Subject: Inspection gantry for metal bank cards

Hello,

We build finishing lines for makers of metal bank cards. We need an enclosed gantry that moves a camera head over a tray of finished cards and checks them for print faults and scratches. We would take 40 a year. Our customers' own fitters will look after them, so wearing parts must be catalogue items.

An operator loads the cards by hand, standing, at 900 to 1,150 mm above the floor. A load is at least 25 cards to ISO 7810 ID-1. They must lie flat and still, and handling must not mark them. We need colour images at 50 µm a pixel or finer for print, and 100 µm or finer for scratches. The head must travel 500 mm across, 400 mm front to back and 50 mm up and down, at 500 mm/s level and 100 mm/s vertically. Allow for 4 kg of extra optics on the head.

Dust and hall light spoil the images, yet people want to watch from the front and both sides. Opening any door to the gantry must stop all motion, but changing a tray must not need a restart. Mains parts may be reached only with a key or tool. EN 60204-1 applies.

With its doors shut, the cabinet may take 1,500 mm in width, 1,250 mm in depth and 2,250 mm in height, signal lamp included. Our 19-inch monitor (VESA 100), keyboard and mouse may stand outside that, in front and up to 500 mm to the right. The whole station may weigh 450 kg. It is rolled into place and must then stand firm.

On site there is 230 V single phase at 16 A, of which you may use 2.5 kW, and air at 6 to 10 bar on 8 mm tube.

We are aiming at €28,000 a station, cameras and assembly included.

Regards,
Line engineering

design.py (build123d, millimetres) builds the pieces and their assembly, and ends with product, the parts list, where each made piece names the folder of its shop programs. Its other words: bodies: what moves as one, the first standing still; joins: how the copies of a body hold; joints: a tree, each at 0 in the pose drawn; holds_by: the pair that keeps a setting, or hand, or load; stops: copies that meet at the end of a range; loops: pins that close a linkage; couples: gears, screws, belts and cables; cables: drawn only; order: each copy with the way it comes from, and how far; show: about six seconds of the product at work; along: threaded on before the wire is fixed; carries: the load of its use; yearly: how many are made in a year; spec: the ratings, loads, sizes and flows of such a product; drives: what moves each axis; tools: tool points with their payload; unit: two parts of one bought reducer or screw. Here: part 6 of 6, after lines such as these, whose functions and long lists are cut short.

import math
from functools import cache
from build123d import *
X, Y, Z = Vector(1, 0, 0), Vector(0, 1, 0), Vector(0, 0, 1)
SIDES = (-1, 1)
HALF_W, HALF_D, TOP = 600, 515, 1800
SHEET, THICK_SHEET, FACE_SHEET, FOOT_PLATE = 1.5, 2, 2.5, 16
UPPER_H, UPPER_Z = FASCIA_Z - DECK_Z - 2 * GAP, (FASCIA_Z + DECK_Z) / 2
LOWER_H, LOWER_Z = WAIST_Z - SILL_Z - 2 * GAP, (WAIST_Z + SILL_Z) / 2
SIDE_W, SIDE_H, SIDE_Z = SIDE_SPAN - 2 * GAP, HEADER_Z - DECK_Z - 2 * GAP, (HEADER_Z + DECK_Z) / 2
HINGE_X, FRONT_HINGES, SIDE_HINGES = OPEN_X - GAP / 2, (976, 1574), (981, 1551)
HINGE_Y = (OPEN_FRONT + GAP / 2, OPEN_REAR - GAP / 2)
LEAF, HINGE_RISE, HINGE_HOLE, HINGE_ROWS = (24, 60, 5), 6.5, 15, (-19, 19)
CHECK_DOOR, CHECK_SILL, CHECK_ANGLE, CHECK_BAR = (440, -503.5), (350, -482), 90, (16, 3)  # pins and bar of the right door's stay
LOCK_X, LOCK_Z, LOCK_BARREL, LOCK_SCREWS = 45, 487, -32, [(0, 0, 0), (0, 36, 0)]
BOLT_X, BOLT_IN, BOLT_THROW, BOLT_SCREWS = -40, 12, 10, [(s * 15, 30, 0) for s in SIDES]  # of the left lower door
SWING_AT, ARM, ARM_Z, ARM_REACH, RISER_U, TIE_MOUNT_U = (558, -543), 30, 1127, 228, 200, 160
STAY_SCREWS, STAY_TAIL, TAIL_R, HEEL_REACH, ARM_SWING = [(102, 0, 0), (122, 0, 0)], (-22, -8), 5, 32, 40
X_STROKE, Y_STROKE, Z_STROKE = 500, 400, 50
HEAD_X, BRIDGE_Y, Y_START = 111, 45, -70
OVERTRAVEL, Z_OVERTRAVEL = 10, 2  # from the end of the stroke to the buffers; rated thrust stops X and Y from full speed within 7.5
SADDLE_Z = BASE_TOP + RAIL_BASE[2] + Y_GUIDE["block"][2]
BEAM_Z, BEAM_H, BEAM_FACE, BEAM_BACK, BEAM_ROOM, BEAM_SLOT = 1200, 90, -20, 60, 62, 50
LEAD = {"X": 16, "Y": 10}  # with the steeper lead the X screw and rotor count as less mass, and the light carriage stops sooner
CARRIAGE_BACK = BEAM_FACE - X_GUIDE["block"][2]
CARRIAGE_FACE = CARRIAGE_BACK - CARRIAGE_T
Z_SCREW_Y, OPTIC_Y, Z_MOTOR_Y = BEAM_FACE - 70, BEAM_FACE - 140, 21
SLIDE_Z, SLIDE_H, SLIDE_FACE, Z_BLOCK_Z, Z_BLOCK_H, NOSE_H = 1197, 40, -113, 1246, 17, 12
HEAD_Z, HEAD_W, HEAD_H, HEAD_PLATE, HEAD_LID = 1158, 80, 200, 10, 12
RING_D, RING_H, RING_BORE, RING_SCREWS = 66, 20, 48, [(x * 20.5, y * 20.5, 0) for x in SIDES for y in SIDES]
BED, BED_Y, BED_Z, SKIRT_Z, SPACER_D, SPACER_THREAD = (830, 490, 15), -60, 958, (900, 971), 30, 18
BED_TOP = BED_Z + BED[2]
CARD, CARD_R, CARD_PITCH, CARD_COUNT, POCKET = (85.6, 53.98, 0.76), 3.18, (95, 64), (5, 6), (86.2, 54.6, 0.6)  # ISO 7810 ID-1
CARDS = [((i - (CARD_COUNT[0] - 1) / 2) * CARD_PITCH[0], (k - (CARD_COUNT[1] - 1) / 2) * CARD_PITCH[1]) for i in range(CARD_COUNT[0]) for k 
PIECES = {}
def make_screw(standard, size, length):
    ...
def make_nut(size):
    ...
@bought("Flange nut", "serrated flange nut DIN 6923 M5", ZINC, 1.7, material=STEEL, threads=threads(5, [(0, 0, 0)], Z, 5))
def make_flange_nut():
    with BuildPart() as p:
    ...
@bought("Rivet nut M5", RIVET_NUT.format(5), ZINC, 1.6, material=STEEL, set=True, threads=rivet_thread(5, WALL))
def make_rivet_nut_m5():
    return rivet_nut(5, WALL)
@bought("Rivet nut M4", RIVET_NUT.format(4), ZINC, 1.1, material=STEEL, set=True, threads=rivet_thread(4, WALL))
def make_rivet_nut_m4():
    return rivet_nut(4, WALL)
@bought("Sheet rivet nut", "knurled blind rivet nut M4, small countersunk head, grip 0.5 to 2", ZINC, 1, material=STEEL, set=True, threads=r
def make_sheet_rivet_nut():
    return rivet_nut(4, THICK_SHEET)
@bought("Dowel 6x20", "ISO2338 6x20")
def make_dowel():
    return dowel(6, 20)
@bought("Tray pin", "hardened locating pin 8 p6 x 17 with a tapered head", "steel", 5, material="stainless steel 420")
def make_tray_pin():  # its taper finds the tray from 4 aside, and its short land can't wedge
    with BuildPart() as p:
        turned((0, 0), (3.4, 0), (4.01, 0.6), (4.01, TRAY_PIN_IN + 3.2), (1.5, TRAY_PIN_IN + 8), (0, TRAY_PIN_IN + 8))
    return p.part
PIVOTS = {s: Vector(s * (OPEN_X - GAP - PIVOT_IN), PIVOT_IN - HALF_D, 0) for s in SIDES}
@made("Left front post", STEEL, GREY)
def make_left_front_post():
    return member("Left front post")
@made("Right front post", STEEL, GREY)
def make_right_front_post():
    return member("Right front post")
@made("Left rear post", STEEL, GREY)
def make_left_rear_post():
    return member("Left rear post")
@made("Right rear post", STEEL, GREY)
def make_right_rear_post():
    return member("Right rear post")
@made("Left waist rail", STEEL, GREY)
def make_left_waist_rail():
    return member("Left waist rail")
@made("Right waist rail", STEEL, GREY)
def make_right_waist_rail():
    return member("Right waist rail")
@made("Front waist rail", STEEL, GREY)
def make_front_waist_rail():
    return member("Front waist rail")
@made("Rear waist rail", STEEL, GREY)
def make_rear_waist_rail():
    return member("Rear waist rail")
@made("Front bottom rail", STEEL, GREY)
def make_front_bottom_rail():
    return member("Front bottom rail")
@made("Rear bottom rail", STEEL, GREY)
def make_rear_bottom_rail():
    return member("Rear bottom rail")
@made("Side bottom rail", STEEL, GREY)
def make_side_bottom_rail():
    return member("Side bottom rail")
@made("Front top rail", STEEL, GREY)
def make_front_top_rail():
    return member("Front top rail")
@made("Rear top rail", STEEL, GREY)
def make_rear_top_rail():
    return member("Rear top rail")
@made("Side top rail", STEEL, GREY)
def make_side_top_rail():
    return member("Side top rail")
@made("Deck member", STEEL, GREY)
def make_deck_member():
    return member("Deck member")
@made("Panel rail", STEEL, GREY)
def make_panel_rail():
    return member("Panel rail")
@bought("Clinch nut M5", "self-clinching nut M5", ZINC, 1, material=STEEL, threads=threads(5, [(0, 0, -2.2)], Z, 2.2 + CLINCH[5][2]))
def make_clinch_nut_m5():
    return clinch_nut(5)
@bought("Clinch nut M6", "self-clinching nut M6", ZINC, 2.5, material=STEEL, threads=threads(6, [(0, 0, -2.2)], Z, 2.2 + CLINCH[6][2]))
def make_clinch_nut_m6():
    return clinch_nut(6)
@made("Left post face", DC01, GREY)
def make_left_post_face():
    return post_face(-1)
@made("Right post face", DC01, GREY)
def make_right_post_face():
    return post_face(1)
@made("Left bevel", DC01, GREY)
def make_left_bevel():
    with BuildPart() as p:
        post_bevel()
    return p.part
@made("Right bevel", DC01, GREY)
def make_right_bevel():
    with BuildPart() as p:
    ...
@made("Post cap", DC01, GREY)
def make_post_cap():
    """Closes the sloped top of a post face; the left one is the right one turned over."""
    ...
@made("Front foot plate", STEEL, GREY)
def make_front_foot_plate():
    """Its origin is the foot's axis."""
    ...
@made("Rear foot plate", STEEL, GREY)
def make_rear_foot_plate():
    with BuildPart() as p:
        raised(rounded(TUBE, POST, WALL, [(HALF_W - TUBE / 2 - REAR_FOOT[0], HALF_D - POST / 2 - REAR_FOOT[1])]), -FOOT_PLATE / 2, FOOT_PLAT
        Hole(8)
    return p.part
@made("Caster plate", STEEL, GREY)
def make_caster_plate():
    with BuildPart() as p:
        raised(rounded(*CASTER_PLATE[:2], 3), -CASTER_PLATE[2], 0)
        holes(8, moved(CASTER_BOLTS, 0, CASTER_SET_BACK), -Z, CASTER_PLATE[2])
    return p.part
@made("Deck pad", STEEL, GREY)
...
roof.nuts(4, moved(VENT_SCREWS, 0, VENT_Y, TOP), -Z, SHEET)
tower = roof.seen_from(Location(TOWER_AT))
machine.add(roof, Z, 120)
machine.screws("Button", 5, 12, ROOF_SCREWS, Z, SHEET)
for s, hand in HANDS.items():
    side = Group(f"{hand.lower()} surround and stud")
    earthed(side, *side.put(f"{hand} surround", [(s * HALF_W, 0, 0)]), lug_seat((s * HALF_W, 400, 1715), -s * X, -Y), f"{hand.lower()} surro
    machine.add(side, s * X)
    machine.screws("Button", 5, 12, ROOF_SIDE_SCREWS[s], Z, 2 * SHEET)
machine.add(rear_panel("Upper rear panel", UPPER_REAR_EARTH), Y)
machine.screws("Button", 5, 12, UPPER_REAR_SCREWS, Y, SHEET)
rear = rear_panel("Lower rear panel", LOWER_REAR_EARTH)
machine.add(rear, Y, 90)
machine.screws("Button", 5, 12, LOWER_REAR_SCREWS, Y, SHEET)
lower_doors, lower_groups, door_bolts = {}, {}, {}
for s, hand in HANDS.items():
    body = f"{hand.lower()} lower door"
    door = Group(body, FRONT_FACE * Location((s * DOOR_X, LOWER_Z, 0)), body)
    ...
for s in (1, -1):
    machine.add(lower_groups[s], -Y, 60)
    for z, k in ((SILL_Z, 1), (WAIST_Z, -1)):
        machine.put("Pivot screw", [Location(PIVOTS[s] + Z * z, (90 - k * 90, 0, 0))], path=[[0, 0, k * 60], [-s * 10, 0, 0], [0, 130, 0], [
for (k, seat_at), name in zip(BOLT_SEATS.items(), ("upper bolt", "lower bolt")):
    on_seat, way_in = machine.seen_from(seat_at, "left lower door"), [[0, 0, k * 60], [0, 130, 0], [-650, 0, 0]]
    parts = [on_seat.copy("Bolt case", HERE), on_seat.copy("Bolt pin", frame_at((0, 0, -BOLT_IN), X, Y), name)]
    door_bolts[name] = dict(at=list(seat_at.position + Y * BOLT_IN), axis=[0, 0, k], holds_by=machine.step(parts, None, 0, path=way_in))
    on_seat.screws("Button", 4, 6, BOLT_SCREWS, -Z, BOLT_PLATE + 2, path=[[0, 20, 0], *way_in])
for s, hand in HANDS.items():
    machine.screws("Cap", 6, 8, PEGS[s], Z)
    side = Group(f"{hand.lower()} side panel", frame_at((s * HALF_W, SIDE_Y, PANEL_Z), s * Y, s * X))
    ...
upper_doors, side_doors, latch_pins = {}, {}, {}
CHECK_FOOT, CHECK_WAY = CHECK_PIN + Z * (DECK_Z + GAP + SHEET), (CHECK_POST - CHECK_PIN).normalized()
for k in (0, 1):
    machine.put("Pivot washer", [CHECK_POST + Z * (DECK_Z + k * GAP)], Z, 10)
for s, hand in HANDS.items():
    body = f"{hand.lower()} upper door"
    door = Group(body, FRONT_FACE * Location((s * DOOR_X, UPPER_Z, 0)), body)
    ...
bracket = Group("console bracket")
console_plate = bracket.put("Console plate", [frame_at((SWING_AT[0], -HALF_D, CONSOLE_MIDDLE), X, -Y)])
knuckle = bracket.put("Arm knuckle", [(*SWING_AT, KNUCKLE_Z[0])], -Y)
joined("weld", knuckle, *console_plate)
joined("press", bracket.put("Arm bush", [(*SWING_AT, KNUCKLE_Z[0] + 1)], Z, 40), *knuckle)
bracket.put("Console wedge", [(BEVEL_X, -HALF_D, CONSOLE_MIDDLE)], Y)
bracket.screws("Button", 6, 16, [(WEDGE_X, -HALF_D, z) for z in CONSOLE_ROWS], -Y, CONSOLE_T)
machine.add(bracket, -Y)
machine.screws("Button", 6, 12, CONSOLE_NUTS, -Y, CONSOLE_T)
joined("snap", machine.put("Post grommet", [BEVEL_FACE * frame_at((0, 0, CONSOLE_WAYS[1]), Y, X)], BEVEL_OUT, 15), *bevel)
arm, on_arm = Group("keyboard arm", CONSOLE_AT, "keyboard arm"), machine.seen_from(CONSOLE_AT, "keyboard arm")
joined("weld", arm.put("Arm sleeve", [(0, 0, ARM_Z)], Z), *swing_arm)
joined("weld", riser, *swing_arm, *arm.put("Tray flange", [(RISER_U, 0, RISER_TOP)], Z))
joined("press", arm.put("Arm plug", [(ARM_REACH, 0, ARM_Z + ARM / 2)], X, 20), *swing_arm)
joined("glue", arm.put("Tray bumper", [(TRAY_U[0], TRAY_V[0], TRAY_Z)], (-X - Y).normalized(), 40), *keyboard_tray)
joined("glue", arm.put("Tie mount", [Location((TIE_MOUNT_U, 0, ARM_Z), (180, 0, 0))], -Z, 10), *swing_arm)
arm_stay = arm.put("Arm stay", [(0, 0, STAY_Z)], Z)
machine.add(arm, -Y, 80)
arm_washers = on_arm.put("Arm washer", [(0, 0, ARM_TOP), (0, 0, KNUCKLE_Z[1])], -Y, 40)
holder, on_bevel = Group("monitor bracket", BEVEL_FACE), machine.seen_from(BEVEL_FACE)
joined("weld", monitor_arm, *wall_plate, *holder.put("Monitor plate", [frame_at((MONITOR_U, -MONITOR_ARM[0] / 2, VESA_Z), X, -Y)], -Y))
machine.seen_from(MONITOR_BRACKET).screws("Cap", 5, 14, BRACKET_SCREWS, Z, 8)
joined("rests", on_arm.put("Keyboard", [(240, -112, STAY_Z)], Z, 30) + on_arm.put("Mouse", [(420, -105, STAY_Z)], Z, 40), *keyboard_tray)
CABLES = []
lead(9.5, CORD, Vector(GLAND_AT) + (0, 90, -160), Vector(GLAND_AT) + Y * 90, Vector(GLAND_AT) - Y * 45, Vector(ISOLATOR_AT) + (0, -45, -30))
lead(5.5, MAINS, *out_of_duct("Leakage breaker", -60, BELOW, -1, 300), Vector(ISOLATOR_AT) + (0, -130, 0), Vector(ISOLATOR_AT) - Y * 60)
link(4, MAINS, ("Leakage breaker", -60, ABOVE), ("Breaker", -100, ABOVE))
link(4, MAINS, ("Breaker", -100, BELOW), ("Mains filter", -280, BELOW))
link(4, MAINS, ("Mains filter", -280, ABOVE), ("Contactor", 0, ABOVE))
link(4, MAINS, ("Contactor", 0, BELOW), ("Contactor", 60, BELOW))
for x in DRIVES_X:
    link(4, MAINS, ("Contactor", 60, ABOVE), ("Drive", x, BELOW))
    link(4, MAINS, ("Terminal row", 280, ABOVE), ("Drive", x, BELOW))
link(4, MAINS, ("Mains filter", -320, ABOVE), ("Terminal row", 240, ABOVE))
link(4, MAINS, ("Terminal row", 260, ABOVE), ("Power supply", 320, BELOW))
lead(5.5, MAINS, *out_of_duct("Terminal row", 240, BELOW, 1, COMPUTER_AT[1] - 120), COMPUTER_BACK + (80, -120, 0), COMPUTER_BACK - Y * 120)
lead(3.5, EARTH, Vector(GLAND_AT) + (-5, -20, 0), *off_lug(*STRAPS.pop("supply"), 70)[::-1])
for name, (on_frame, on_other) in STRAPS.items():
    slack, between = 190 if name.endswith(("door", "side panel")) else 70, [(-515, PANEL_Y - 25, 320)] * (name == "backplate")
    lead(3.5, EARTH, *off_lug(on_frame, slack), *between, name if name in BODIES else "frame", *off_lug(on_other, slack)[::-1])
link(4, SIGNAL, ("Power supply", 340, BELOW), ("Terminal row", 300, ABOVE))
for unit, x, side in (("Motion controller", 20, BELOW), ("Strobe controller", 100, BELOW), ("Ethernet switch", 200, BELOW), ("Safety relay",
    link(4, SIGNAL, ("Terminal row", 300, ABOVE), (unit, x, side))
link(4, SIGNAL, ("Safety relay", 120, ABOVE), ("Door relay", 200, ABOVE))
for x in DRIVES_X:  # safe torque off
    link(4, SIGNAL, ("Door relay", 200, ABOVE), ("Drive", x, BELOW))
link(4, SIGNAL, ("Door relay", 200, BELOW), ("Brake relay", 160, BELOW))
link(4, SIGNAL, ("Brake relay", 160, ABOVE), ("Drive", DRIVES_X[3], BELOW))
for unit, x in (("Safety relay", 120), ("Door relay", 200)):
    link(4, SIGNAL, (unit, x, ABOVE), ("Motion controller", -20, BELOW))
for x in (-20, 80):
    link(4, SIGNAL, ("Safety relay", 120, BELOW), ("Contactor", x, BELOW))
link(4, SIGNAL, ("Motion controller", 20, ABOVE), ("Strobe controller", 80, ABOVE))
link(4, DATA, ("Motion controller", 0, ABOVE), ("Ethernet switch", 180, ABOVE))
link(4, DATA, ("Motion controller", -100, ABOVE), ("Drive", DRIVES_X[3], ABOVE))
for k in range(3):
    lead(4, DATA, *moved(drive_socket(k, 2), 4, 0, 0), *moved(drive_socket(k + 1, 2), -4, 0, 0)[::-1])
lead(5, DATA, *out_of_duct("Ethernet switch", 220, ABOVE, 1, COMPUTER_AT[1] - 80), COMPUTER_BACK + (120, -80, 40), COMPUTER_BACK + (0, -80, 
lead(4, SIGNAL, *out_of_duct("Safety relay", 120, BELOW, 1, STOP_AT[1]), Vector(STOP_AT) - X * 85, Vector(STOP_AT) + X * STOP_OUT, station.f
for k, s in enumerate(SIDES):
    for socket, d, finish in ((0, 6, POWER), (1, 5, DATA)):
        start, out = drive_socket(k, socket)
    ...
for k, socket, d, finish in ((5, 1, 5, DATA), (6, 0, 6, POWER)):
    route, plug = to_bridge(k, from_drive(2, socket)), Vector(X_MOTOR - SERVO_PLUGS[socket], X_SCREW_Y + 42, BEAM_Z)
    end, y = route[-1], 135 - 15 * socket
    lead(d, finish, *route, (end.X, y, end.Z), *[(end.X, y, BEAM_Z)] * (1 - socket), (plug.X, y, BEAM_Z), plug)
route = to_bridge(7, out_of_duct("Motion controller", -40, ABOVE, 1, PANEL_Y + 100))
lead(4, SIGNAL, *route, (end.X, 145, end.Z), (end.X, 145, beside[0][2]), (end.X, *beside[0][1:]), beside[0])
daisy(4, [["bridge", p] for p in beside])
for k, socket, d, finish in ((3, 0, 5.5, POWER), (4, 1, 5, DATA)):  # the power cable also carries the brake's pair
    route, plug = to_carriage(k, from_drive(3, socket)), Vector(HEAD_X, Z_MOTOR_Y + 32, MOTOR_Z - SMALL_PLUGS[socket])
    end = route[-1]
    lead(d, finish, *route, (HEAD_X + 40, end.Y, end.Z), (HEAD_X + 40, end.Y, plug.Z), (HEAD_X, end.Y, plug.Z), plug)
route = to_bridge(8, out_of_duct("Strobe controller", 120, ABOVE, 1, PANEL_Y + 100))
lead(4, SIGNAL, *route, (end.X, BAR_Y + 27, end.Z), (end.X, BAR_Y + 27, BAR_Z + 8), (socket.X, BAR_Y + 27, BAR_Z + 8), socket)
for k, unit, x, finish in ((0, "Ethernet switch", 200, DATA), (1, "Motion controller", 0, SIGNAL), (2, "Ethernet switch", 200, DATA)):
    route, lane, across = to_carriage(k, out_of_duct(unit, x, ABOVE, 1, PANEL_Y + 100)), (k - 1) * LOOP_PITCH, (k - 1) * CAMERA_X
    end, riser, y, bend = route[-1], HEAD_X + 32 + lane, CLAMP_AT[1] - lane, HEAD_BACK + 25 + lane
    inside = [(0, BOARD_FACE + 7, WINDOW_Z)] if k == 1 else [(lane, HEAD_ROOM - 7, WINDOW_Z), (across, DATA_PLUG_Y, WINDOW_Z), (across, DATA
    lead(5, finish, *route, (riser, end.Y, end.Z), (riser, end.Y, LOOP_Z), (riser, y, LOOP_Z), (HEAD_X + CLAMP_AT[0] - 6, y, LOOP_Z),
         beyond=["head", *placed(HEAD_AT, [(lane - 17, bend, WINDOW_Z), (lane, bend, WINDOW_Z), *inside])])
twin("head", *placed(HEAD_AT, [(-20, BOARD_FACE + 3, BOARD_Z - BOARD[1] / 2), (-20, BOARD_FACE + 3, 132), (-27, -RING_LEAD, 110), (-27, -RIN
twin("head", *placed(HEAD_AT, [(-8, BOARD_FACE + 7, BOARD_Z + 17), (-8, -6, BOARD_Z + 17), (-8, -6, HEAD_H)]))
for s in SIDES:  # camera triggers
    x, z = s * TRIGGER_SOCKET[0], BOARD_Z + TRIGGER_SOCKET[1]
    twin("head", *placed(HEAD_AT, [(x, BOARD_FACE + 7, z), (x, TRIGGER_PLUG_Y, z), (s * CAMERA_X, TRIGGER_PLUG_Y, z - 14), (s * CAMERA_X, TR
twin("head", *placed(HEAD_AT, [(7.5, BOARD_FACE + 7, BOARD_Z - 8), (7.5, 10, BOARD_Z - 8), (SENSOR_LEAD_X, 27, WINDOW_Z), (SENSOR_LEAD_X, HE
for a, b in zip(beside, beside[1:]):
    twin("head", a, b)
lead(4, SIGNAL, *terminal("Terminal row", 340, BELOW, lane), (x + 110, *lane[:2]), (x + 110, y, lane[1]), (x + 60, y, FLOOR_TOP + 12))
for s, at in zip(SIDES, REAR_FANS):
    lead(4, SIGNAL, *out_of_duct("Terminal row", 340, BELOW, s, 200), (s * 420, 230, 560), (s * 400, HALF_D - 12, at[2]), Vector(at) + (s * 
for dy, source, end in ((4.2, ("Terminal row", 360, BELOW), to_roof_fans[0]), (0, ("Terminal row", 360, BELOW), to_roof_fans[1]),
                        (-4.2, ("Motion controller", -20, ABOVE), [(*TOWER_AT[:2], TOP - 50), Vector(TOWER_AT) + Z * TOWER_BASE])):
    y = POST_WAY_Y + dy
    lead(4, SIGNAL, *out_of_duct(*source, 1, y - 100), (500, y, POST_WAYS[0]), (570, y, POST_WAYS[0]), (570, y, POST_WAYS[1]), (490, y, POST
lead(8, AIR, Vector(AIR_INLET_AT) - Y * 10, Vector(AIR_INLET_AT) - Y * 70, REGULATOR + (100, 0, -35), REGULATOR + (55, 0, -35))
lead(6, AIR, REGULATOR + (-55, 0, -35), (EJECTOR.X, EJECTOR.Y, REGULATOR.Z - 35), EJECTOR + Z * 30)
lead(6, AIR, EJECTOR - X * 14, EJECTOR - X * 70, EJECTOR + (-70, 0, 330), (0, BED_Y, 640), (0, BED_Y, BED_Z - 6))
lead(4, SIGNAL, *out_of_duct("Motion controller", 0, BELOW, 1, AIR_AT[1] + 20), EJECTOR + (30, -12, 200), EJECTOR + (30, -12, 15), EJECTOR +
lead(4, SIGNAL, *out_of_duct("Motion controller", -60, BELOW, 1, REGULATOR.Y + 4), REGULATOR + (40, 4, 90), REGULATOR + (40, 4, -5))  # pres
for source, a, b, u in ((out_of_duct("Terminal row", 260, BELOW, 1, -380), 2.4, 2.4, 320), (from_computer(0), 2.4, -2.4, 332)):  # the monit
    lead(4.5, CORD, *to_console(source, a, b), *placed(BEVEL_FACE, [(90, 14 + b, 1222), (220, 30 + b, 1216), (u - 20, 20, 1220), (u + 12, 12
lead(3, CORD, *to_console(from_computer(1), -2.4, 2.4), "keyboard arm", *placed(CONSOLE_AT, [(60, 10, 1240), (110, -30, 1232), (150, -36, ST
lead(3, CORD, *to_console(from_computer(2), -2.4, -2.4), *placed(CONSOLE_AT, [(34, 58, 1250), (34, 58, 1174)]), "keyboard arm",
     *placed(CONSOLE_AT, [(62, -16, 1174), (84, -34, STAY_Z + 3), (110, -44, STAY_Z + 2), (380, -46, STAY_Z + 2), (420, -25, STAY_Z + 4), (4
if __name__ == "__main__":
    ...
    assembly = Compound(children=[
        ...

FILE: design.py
        *[place * make_computer() for place in AT["Computer"]],  # Computer
        *[place * make_air_bracket() for place in AT["Air bracket"]],  # Air bracket
        *[place * make_air_regulator() for place in AT["Air regulator"]],  # Air regulator
        *[place * make_ejector() for place in AT["Ejector"]],  # Ejector
        *[place * make_magnet_catch() for place in AT["Magnet catch"]],  # Magnet catch
        *[place * make_door_switch() for place in AT["Door switch"]],  # Door switch
        *[place * make_stop_bracket() for place in AT["Stop bracket"]],  # Stop bracket
        *[place * make_stop_box() for place in AT["Stop box"]],  # Stop box
        *[place * make_stop_button() for place in AT["Stop button"]],  # Stop button
        *[place * make_roof() for place in AT["Roof"]],  # Roof
        *[place * make_vent_housing() for place in AT["Vent housing"]],  # Vent housing
        *[place * make_tower_stem() for place in AT["Tower stem"]],  # Tower stem
        *[place * make_green_tier() for place in AT["Green tier"]],  # Green tier
        *[place * make_amber_tier() for place in AT["Amber tier"]],  # Amber tier
        *[place * make_red_tier() for place in AT["Red tier"]],  # Red tier
        *[place * make_panel_nut() for place in AT["Panel nut"]],  # Panel nut
        *[place * make_left_surround() for place in AT["Left surround"]],  # Left surround
        *[place * make_right_surround() for place in AT["Right surround"]],  # Right surround
        *[place * make_upper_rear_panel() for place in AT["Upper rear panel"]],  # Upper rear panel
        *[place * make_lower_rear_panel() for place in AT["Lower rear panel"]],  # Lower rear panel
        *[place * make_mains_gland() for place in AT["Mains gland"]],  # Mains gland
        *[place * make_air_inlet() for place in AT["Air inlet"]],  # Air inlet
        *[place * make_isolator_knob() for place in AT["Isolator knob"]],  # Isolator knob
        *[place * make_isolator_switch() for place in AT["Isolator switch"]],  # Isolator switch
        *[place * make_left_lower_door() for place in AT["Left lower door"]],  # Left lower door
        *[place * make_weld_nut() for place in AT["Weld nut"]],  # Weld nut
        *[place * make_pivot_washer() for place in AT["Pivot washer"]],  # Pivot washer
        *[place * make_right_lower_door() for place in AT["Right lower door"]],  # Right lower door
        *[place * make_lock_body() for place in AT["Lock body"]],  # Lock body
        *[place * make_lock_barrel() for place in AT["Lock barrel"]],  # Lock barrel
        *[place * make_lock_clamp() for place in AT["Lock clamp"]],  # Lock clamp
        *[place * make_lock_cam() for place in AT["Lock cam"]],  # Lock cam
        *[place * make_cam_washer() for place in AT["Cam washer"]],  # Cam washer
        *[place * make_pivot_screw() for place in AT["Pivot screw"]],  # Pivot screw
        *[place * make_bolt_case() for place in AT["Bolt case"]],  # Bolt case
        *[place * make_bolt_pin() for place in AT["Bolt pin"]],  # Bolt pin
        *[place * make_lower_side_panel() for place in AT["Lower side panel"]],  # Lower side panel
        *[place * make_panel_pull() for place in AT["Panel pull"]],  # Panel pull
        *[place * make_left_upper_door() for place in AT["Left upper door"]],  # Left upper door
        *[place * make_door_stiffener() for place in AT["Door stiffener"]],  # Door stiffener
        *[place * make_weld_stud() for place in AT["Weld stud"]],  # Weld stud
        *[place * make_switch_magnet() for place in AT["Switch magnet"]],  # Switch magnet
        *[place * make_front_pane() for place in AT["Front pane"]],  # Front pane
        *[place * make_pane_strip() for place in AT["Pane strip"]],  # Pane strip
        *[place * make_bow_handle() for place in AT["Bow handle"]],  # Bow handle
        *[place * make_hinge_frame_leaf() for place in AT["Hinge frame leaf"]],  # Hinge frame leaf
        *[place * make_hinge_door_leaf() for place in AT["Hinge door leaf"]],  # Hinge door leaf
        *[place * make_side_door() for place in AT["Side door"]],  # Side door
        *[place * make_side_pane() for place in AT["Side pane"]],  # Side pane
        *[place * make_door_pull() for place in AT["Door pull"]],  # Door pull
        *[place * make_latch_frame_leaf() for place in AT["Latch frame leaf"]],  # Latch frame leaf
        *[place * make_latch_door_leaf() for place in AT["Latch door leaf"]],  # Latch door leaf
        *[place * make_latch_pin() for place in AT["Latch pin"]],  # Latch pin
        *[place * make_right_upper_door() for place in AT["Right upper door"]],  # Right upper door
        *[place * make_door_stay() for place in AT["Door stay"]],  # Door stay
        *[place * make_door_strike() for place in AT["Door strike"]],  # Door strike
        *[place * make_stay_screw() for place in AT["Stay screw"]],  # Stay screw
        *[place * make_console_plate() for place in AT["Console plate"]],  # Console plate
        *[place * make_arm_knuckle() for place in AT["Arm knuckle"]],  # Arm knuckle
        *[place * make_arm_bush() for place in AT["Arm bush"]],  # Arm bush
        *[place * make_console_wedge() for place in AT["Console wedge"]],  # Console wedge
        *[place * make_swing_arm() for place in AT["Swing arm"]],  # Swing arm
        *[place * make_arm_sleeve() for place in AT["Arm sleeve"]],  # Arm sleeve
        *[place * make_tray_riser() for place in AT["Tray riser"]],  # Tray riser
        *[place * make_tray_flange() for place in AT["Tray flange"]],  # Tray flange
        *[place * make_arm_plug() for place in AT["Arm plug"]],  # Arm plug
        *[place * make_keyboard_tray() for place in AT["Keyboard tray"]],  # Keyboard tray
        *[place * make_tray_bumper() for place in AT["Tray bumper"]],  # Tray bumper
        *[place * make_tie_mount() for place in AT["Tie mount"]],  # Tie mount

        *[place * make_arm_stay() for place in AT["Arm stay"]],  # Arm stay
        *[place * make_arm_washer() for place in AT["Arm washer"]],  # Arm washer
        *[place * make_pivot_bolt_washer() for place in AT["Pivot bolt washer"]],  # Pivot bolt washer
        *[place * make_pivot_bolt() for place in AT["Pivot bolt"]],  # Pivot bolt
        *[place * make_nut(10) for place in AT["Nut M10"]],  # Nut M10
        *[place * make_monitor_wall_plate() for place in AT["Monitor wall plate"]],  # Monitor wall plate
        *[place * make_monitor_arm() for place in AT["Monitor arm"]],  # Monitor arm
        *[place * make_monitor_plate() for place in AT["Monitor plate"]],  # Monitor plate
        *[place * make_monitor() for place in AT["Monitor"]],  # Monitor
        *[place * make_screen() for place in AT["Screen"]],  # Screen
        *[place * make_keyboard() for place in AT["Keyboard"]],  # Keyboard
        *[place * make_mouse() for place in AT["Mouse"]],  # Mouse
        *[place * make_screw("ISO7380", 3, 6) for place in AT["Button screw M3x6"]],  # Button screw M3x6
        *[place * make_screw("ISO7380", 3, 8) for place in AT["Button screw M3x8"]],  # Button screw M3x8
        *[place * make_screw("ISO7380", 3, 10) for place in AT["Button screw M3x10"]],  # Button screw M3x10
        *[place * make_screw("ISO7380", 4, 6) for place in AT["Button screw M4x6"]],  # Button screw M4x6
        *[place * make_screw("ISO7380", 4, 8) for place in AT["Button screw M4x8"]],  # Button screw M4x8
        *[place * make_screw("ISO7380", 4, 10) for place in AT["Button screw M4x10"]],  # Button screw M4x10
        *[place * make_screw("ISO7380", 4, 12) for place in AT["Button screw M4x12"]],  # Button screw M4x12
        *[place * make_screw("ISO7380", 4, 16) for place in AT["Button screw M4x16"]],  # Button screw M4x16
        *[place * make_screw("ISO7380", 4, 40) for place in AT["Button screw M4x40"]],  # Button screw M4x40
        *[place * make_screw("ISO7380", 5, 10) for place in AT["Button screw M5x10"]],  # Button screw M5x10
        *[place * make_screw("ISO7380", 5, 12) for place in AT["Button screw M5x12"]],  # Button screw M5x12
        *[place * make_screw("ISO7380", 5, 16) for place in AT["Button screw M5x16"]],  # Button screw M5x16
        *[place * make_screw("ISO7380", 6, 12) for place in AT["Button screw M6x12"]],  # Button screw M6x12
        *[place * make_screw("ISO7380", 6, 16) for place in AT["Button screw M6x16"]],  # Button screw M6x16
        *[place * make_screw("ISO4762", 3, 12) for place in AT["Cap screw M3x12"]],  # Cap screw M3x12
        *[place * make_screw("ISO4762", 3, 18) for place in AT["Cap screw M3x18"]],  # Cap screw M3x18
        *[place * make_screw("ISO4762", 3, 30) for place in AT["Cap screw M3x30"]],  # Cap screw M3x30
        *[place * make_screw("ISO4762", 3, 40) for place in AT["Cap screw M3x40"]],  # Cap screw M3x40
        *[place * make_screw("ISO4762", 4, 12) for place in AT["Cap screw M4x12"]],  # Cap screw M4x12
        *[place * make_screw("ISO4762", 4, 16) for place in AT["Cap screw M4x16"]],  # Cap screw M4x16
        *[place * make_screw("ISO4762", 5, 14) for place in AT["Cap screw M5x14"]],  # Cap screw M5x14
        *[place * make_screw("ISO4762", 5, 16) for place in AT["Cap screw M5x16"]],  # Cap screw M5x16
        *[place * make_screw("ISO4762", 5, 20) for place in AT["Cap screw M5x20"]],  # Cap screw M5x20
        *[place * make_screw("ISO4762", 5, 50) for place in AT["Cap screw M5x50"]],  # Cap screw M5x50
        *[place * make_screw("ISO4762", 6, 8) for place in AT["Cap screw M6x8"]],  # Cap screw M6x8
        *[place * make_screw("ISO4762", 6, 35) for place in AT["Cap screw M6x35"]],  # Cap screw M6x35
        *[place * make_screw("ISO4762", 6, 90) for place in AT["Cap screw M6x90"]],  # Cap screw M6x90
        *[place * make_screw("ISO4762", 8, 20) for place in AT["Cap screw M8x20"]],  # Cap screw M8x20
        *[place * make_screw("ISO4762", 8, 35) for place in AT["Cap screw M8x35"]],  # Cap screw M8x35
        *[place * make_screw("ISO4762", 8, 40) for place in AT["Cap screw M8x40"]],  # Cap screw M8x40
        *[place * make_screw("ISO4762", 10, 20) for place in AT["Cap screw M10x20"]],  # Cap screw M10x20
        *[place * make_screw("ISO10642", 4, 12) for place in AT["Countersunk screw M4x12"]],  # Countersunk screw M4x12
        *[place * make_screw("ISO10642", 4, 20) for place in AT["Countersunk screw M4x20"]],  # Countersunk screw M4x20
        *[place * make_screw("ISO10642", 5, 12) for place in AT["Countersunk screw M5x12"]],  # Countersunk screw M5x12
        *[place * make_screw("ISO10642", 5, 16) for place in AT["Countersunk screw M5x16"]],  # Countersunk screw M5x16
        *[place * make_screw("ISO4017", 8, 12) for place in AT["Hexagon screw M8x12"]],  # Hexagon screw M8x12
        *[place * make_screw("ISO4026", 3, 5) for place in AT["Set screw M3x5"]],  # Set screw M3x5
    ])


def screw_spin(name, axis):
    parts = DRIVE_PARTS[name]
    way = (parts["frame"] * Location(Z)).position - parts["frame"].position
    joint = {"name": f"{name} screw", "type": "hinge", "on": parts["on"], "moves": f"{name} screw", "at": list(parts["frame"].position), "axis": list(way)}
    couple = {"follows": f"{name} screw", "drive": axis, "ratio": -360 / LEAD[axis] * way.dot({"X": X, "Y": Y}[axis]), "between": [parts["screw"], parts["nut"]], "unit": True}
    return joint, couple


def swing(body, at, way, angle, **more):
    return {"name": body, "type": "hinge", "on": "frame", "moves": body, "at": list(at), "axis": [0, 0, way], "range": [0, angle], **more}


def thrust(newton_metres, lead, count=1):
    """What a ball screw of 90% efficiency makes of its motor's torque."""
    return round(count * 0.9 * 2 * math.pi * newton_metres * 1000 / lead)


SPINS = [screw_spin("Y left", "Y"), screw_spin("Y right", "Y"), screw_spin("X", "X")]
Y_RANGE = [Y_START - BRIDGE_Y - OVERTRAVEL, Y_START + Y_STROKE - BRIDGE_Y + OVERTRAVEL]
X_RANGE = [-X_STROKE / 2 - HEAD_X - OVERTRAVEL, X_STROKE / 2 - HEAD_X + OVERTRAVEL]
Z_RANGE = [s * (Z_STROKE / 2 + Z_OVERTRAVEL) for s in SIDES]


def over_card(column, row):
    x, y = CARDS[column * CARD_COUNT[1] + row]
    return {"X": x - HEAD_X, "Y": BED_Y + y - OPTIC_Y}


product = {
    "name": "Enclosed card inspection gantry",
    "yearly": 40,

    "pieces": PIECES,
    "bodies": BODIES,
    "joins": JOINS,
    "joints": [
        {"name": "Y", "type": "slide", "on": "frame", "moves": "bridge", "at": [0, BRIDGE_Y, SADDLE_Z], "axis": [0, 1, 0], "range": Y_RANGE},
        {"name": "X", "type": "slide", "on": "bridge", "moves": "carriage", "at": [HEAD_X, CARRIAGE_BACK, BEAM_Z], "axis": [1, 0, 0], "range": X_RANGE},
        {"name": "Z", "type": "slide", "on": "carriage", "moves": "head", "at": [HEAD_X, CARRIAGE_FACE, SLIDE_Z], "axis": [0, 0, 1], "range": Z_RANGE},
        *[joint for joint, _ in SPINS],
        {"name": "Z screw", "type": "hinge", "on": "carriage", "moves": "Z screw", "at": [HEAD_X, Z_SCREW_Y, Z_SHOULDER], "axis": [0, 0, 1]},
        {"name": "Z motor", "type": "hinge", "on": "carriage", "moves": "Z motor", "at": [HEAD_X, Z_MOTOR_Y, MOTOR_Z], "axis": [0, 0, 1]},
        *[swing(f"{hand.lower()} upper door", (s * HINGE_X, -HALF_D - HINGE_RISE, UPPER_Z), s, {-1: 185, 1: CHECK_ANGLE}[s]) for s, hand in HANDS.items()],
        {"name": "door stay", "type": "hinge", "on": "right upper door", "moves": "door stay", "at": list(CHECK_FOOT), "axis": [0, 0, 1]},
        swing("right lower door", PIVOTS[1] + Z * LOWER_Z, 1, 108, after={"lock cam": 90}),
        swing("left lower door", PIVOTS[-1] + Z * LOWER_Z, -1, 108, after={"lock cam": 90, "right lower door": 108, **dict.fromkeys(door_bolts, BOLT_THROW)}),
        *[{"name": name, "type": "slide", "on": "left lower door", "moves": name, "range": [0, BOLT_THROW], **bolt} for name, bolt in door_bolts.items()],
        {"name": "lock cam", "type": "hinge", "on": "right lower door", "moves": "lock cam", "at": [LOCK_X, -HALF_D, LOCK_Z + LOCK_BARREL], "axis": [0, -1, 0], "range": [0, 90],
         "holds_by": [lock_body, lock_barrel]},
        *[{"name": name, "type": "slide", "on": "frame", "moves": name, "axis": [0, 0, 1], "range": [0, PIN_LIFT], **pin} for name, pin in latch_pins.items()],
        *[swing(f"{hand.lower()} side door", (s * (HALF_W + SHEET + HINGE_RISE), HINGE_Y[1], SIDE_Z), s, 185,
                after={f"{hand.lower()} {level} pin": PIN_LIFT for level in ("lower", "upper")}) for s, hand in HANDS.items()],
        swing("keyboard arm", (*SWING_AT, ARM_TOP), -1, ARM_SWING, holds_by=[arm_washers[0], knuckle[0]]),
    ],
    "stops": [
        {"joint": "Y", "at": Y_RANGE[0], "between": [DRIVE_PARTS["Y left"]["nut"], DRIVE_PARTS["Y left"]["near"]]},
        {"joint": "Y", "at": Y_RANGE[1], "between": [DRIVE_PARTS["Y left"]["carrier"], DRIVE_PARTS["Y left"]["far"]]},
        {"joint": "X", "at": X_RANGE[1], "between": [DRIVE_PARTS["X"]["nut"], DRIVE_PARTS["X"]["near"]]},
        {"joint": "X", "at": X_RANGE[0], "between": [DRIVE_PARTS["X"]["carrier"], DRIVE_PARTS["X"]["far"]]},
        {"joint": "Z", "at": Z_RANGE[1], "between": [head_plate[0], z_pads[0]]},
        {"joint": "Z", "at": Z_RANGE[0], "between": [head_plate[0], z_pads[1]]},
        {"joint": "right upper door", "at": CHECK_ANGLE, "between": [door_stay[0], stay_screw[0]]},
        *[{"joint": "keyboard arm", "at": at, "between": [arm_stay[0], console_plate[0]]} for at in (0, ARM_SWING)],
    ],
    "loops": [{"between": ["door stay", "frame"], "type": "slot", "at": [*CHECK_SILL, CHECK_FOOT.Z + 3], "axis": [0, 0, 1], "along": list(CHECK_WAY)}],
    "couples": [
        *[couple for _, couple in SPINS],
        {"follows": "Z screw", "drive": "Z", "ratio": -360 / 5, "between": [z_screw, z_nut], "unit": True},
        {"follows": "Z motor", "drive": "Z screw", "between": [motor_pulley[0], screw_pulley[0]], "belt": belt[0]},
    ],
    "drives": [
        {"joint": "Y", "by": [DRIVE_PARTS["Y left"]["case"], DRIVE_PARTS["Y left"]["rotor"]], "rated": thrust(1.27, LEAD["Y"], 2), "peak": thrust(3.8, LEAD["Y"], 2), "speed": 500},
        {"joint": "X", "by": [DRIVE_PARTS["X"]["case"], DRIVE_PARTS["X"]["rotor"]], "rated": thrust(1.27, LEAD["X"]), "peak": thrust(3.8, LEAD["X"]), "speed": 500},
        {"joint": "Z", "by": [z_case, z_rotor], "rated": thrust(0.97 * 0.32, 5), "peak": thrust(0.97 * 0.95, 5), "speed": 100, "brake": True},
    ],
    "tools": [{"on": ring_housing[0], "at": [HEAD_X, OPTIC_Y, HEAD_Z - RING_H], "payload_kg": 4}],
    "carries": [{"on": ["Keyboard tray-1"], "newtons": 200}, {"on": ["Card tray-1"], "newtons": 200}],  # someone leans on them
    # Supply rails
    #   230 V 16 A: cord, gland, isolator, leakage breaker, breaker C16 and filter; earth goes to the frame, and from there to backplate, base plate, roof and every panel and door
    #   230 V for the drives, 10 A rated: behind two contactors in series, which the safety relay drops
    #   230 V for computer, monitor, 24 V supply and the drives' control, 3 A: fused terminals ahead of the contactors
    #   24 V 5 A from the power supply, over the terminal row: controller, relays, switch, lights, sensors, fans, valve and brake take 3.6 A
    # Loads, their driver or input, and the cable that reaches them
    #   Y motors and encoders: drives 1 and 2 (10 A peak), 4 x 0.5 mm2 and a screened encoder cable each, through the front grommets
    #   X motor and encoder: drive 3 (10 A peak), the same cables, through the Y chain and the notch in the beam
    #   Z motor, brake and encoder: drive 4 (5 A peak) and the brake relay, 6 x 0.34 mm2 and an encoder cable, through both chains
    #   Home and limit sensors: controller inputs, one multi-core lead for each rail; those of Z over the head board
    #   Head board: a seven-core lead from the controller, with 24 V, ground and two triggers out and the three Z sensors back; it feeds the head fan
    #   Cameras: PoE switch, one high-flex lead each through both chains; each trigger starts one camera's exposure, over the head board
    #   Ring light: the head board flashes it with the colour camera's trigger; bar light: the strobe controller, with the mono camera's, through the Y chain
    #   Vacuum valve and signal tower: controller outputs; pressure switch: controller input
    #   Stop button: both channels of the safety relay, which drops the contactors and the door relay until it is reset at the station
    #   Four door switches: both channels of the door relay. Its contacts feed safe torque off on all four drives, which then short their motors,
    #     and the brake relay, so that the Z brake falls whatever the controller does. Loading a tray leaves the drives' mains on and needs no reset
    #   Cabinet fans: terminal row, a lead each. Two blow filtered air down through the chamber, one blows it up over the drives, and two at the rear draw both streams out
    "cables": CABLES,
    "order": machine.steps,
    "show": [
        {"move": {**over_card(0, 0), "Z": 20}, "seconds": 1},
        {"move": {"Z": -25}, "seconds": 0.9},
        {"light": True, "seconds": 0.3},
        *[{"move": over_card(column, 0), "seconds": 0.4} for column in range(1, 5)],
        {"move": over_card(4, 5), "seconds": 1.1},
        *[{"move": over_card(column, 5), "seconds": 0.4} for column in (3, 2)],
        {"move": {"X": 0, "Y": 0, "Z": 0}, "seconds": 0.8},
    ],
    "spec": {
        "grams": 400000,
        "volts": 230, "watts": 2500,
        "flows": [{"of": "air", "bar": 0.6, "in": [CARDS[0][0], BED_Y + CARDS[0][1], BED_TOP + 10], "out": [0, BED_Y, BED_Z - 2], "bore": 1}],
        "mates": [["Monitor plate-1", "VESA 100"]],
    },
}
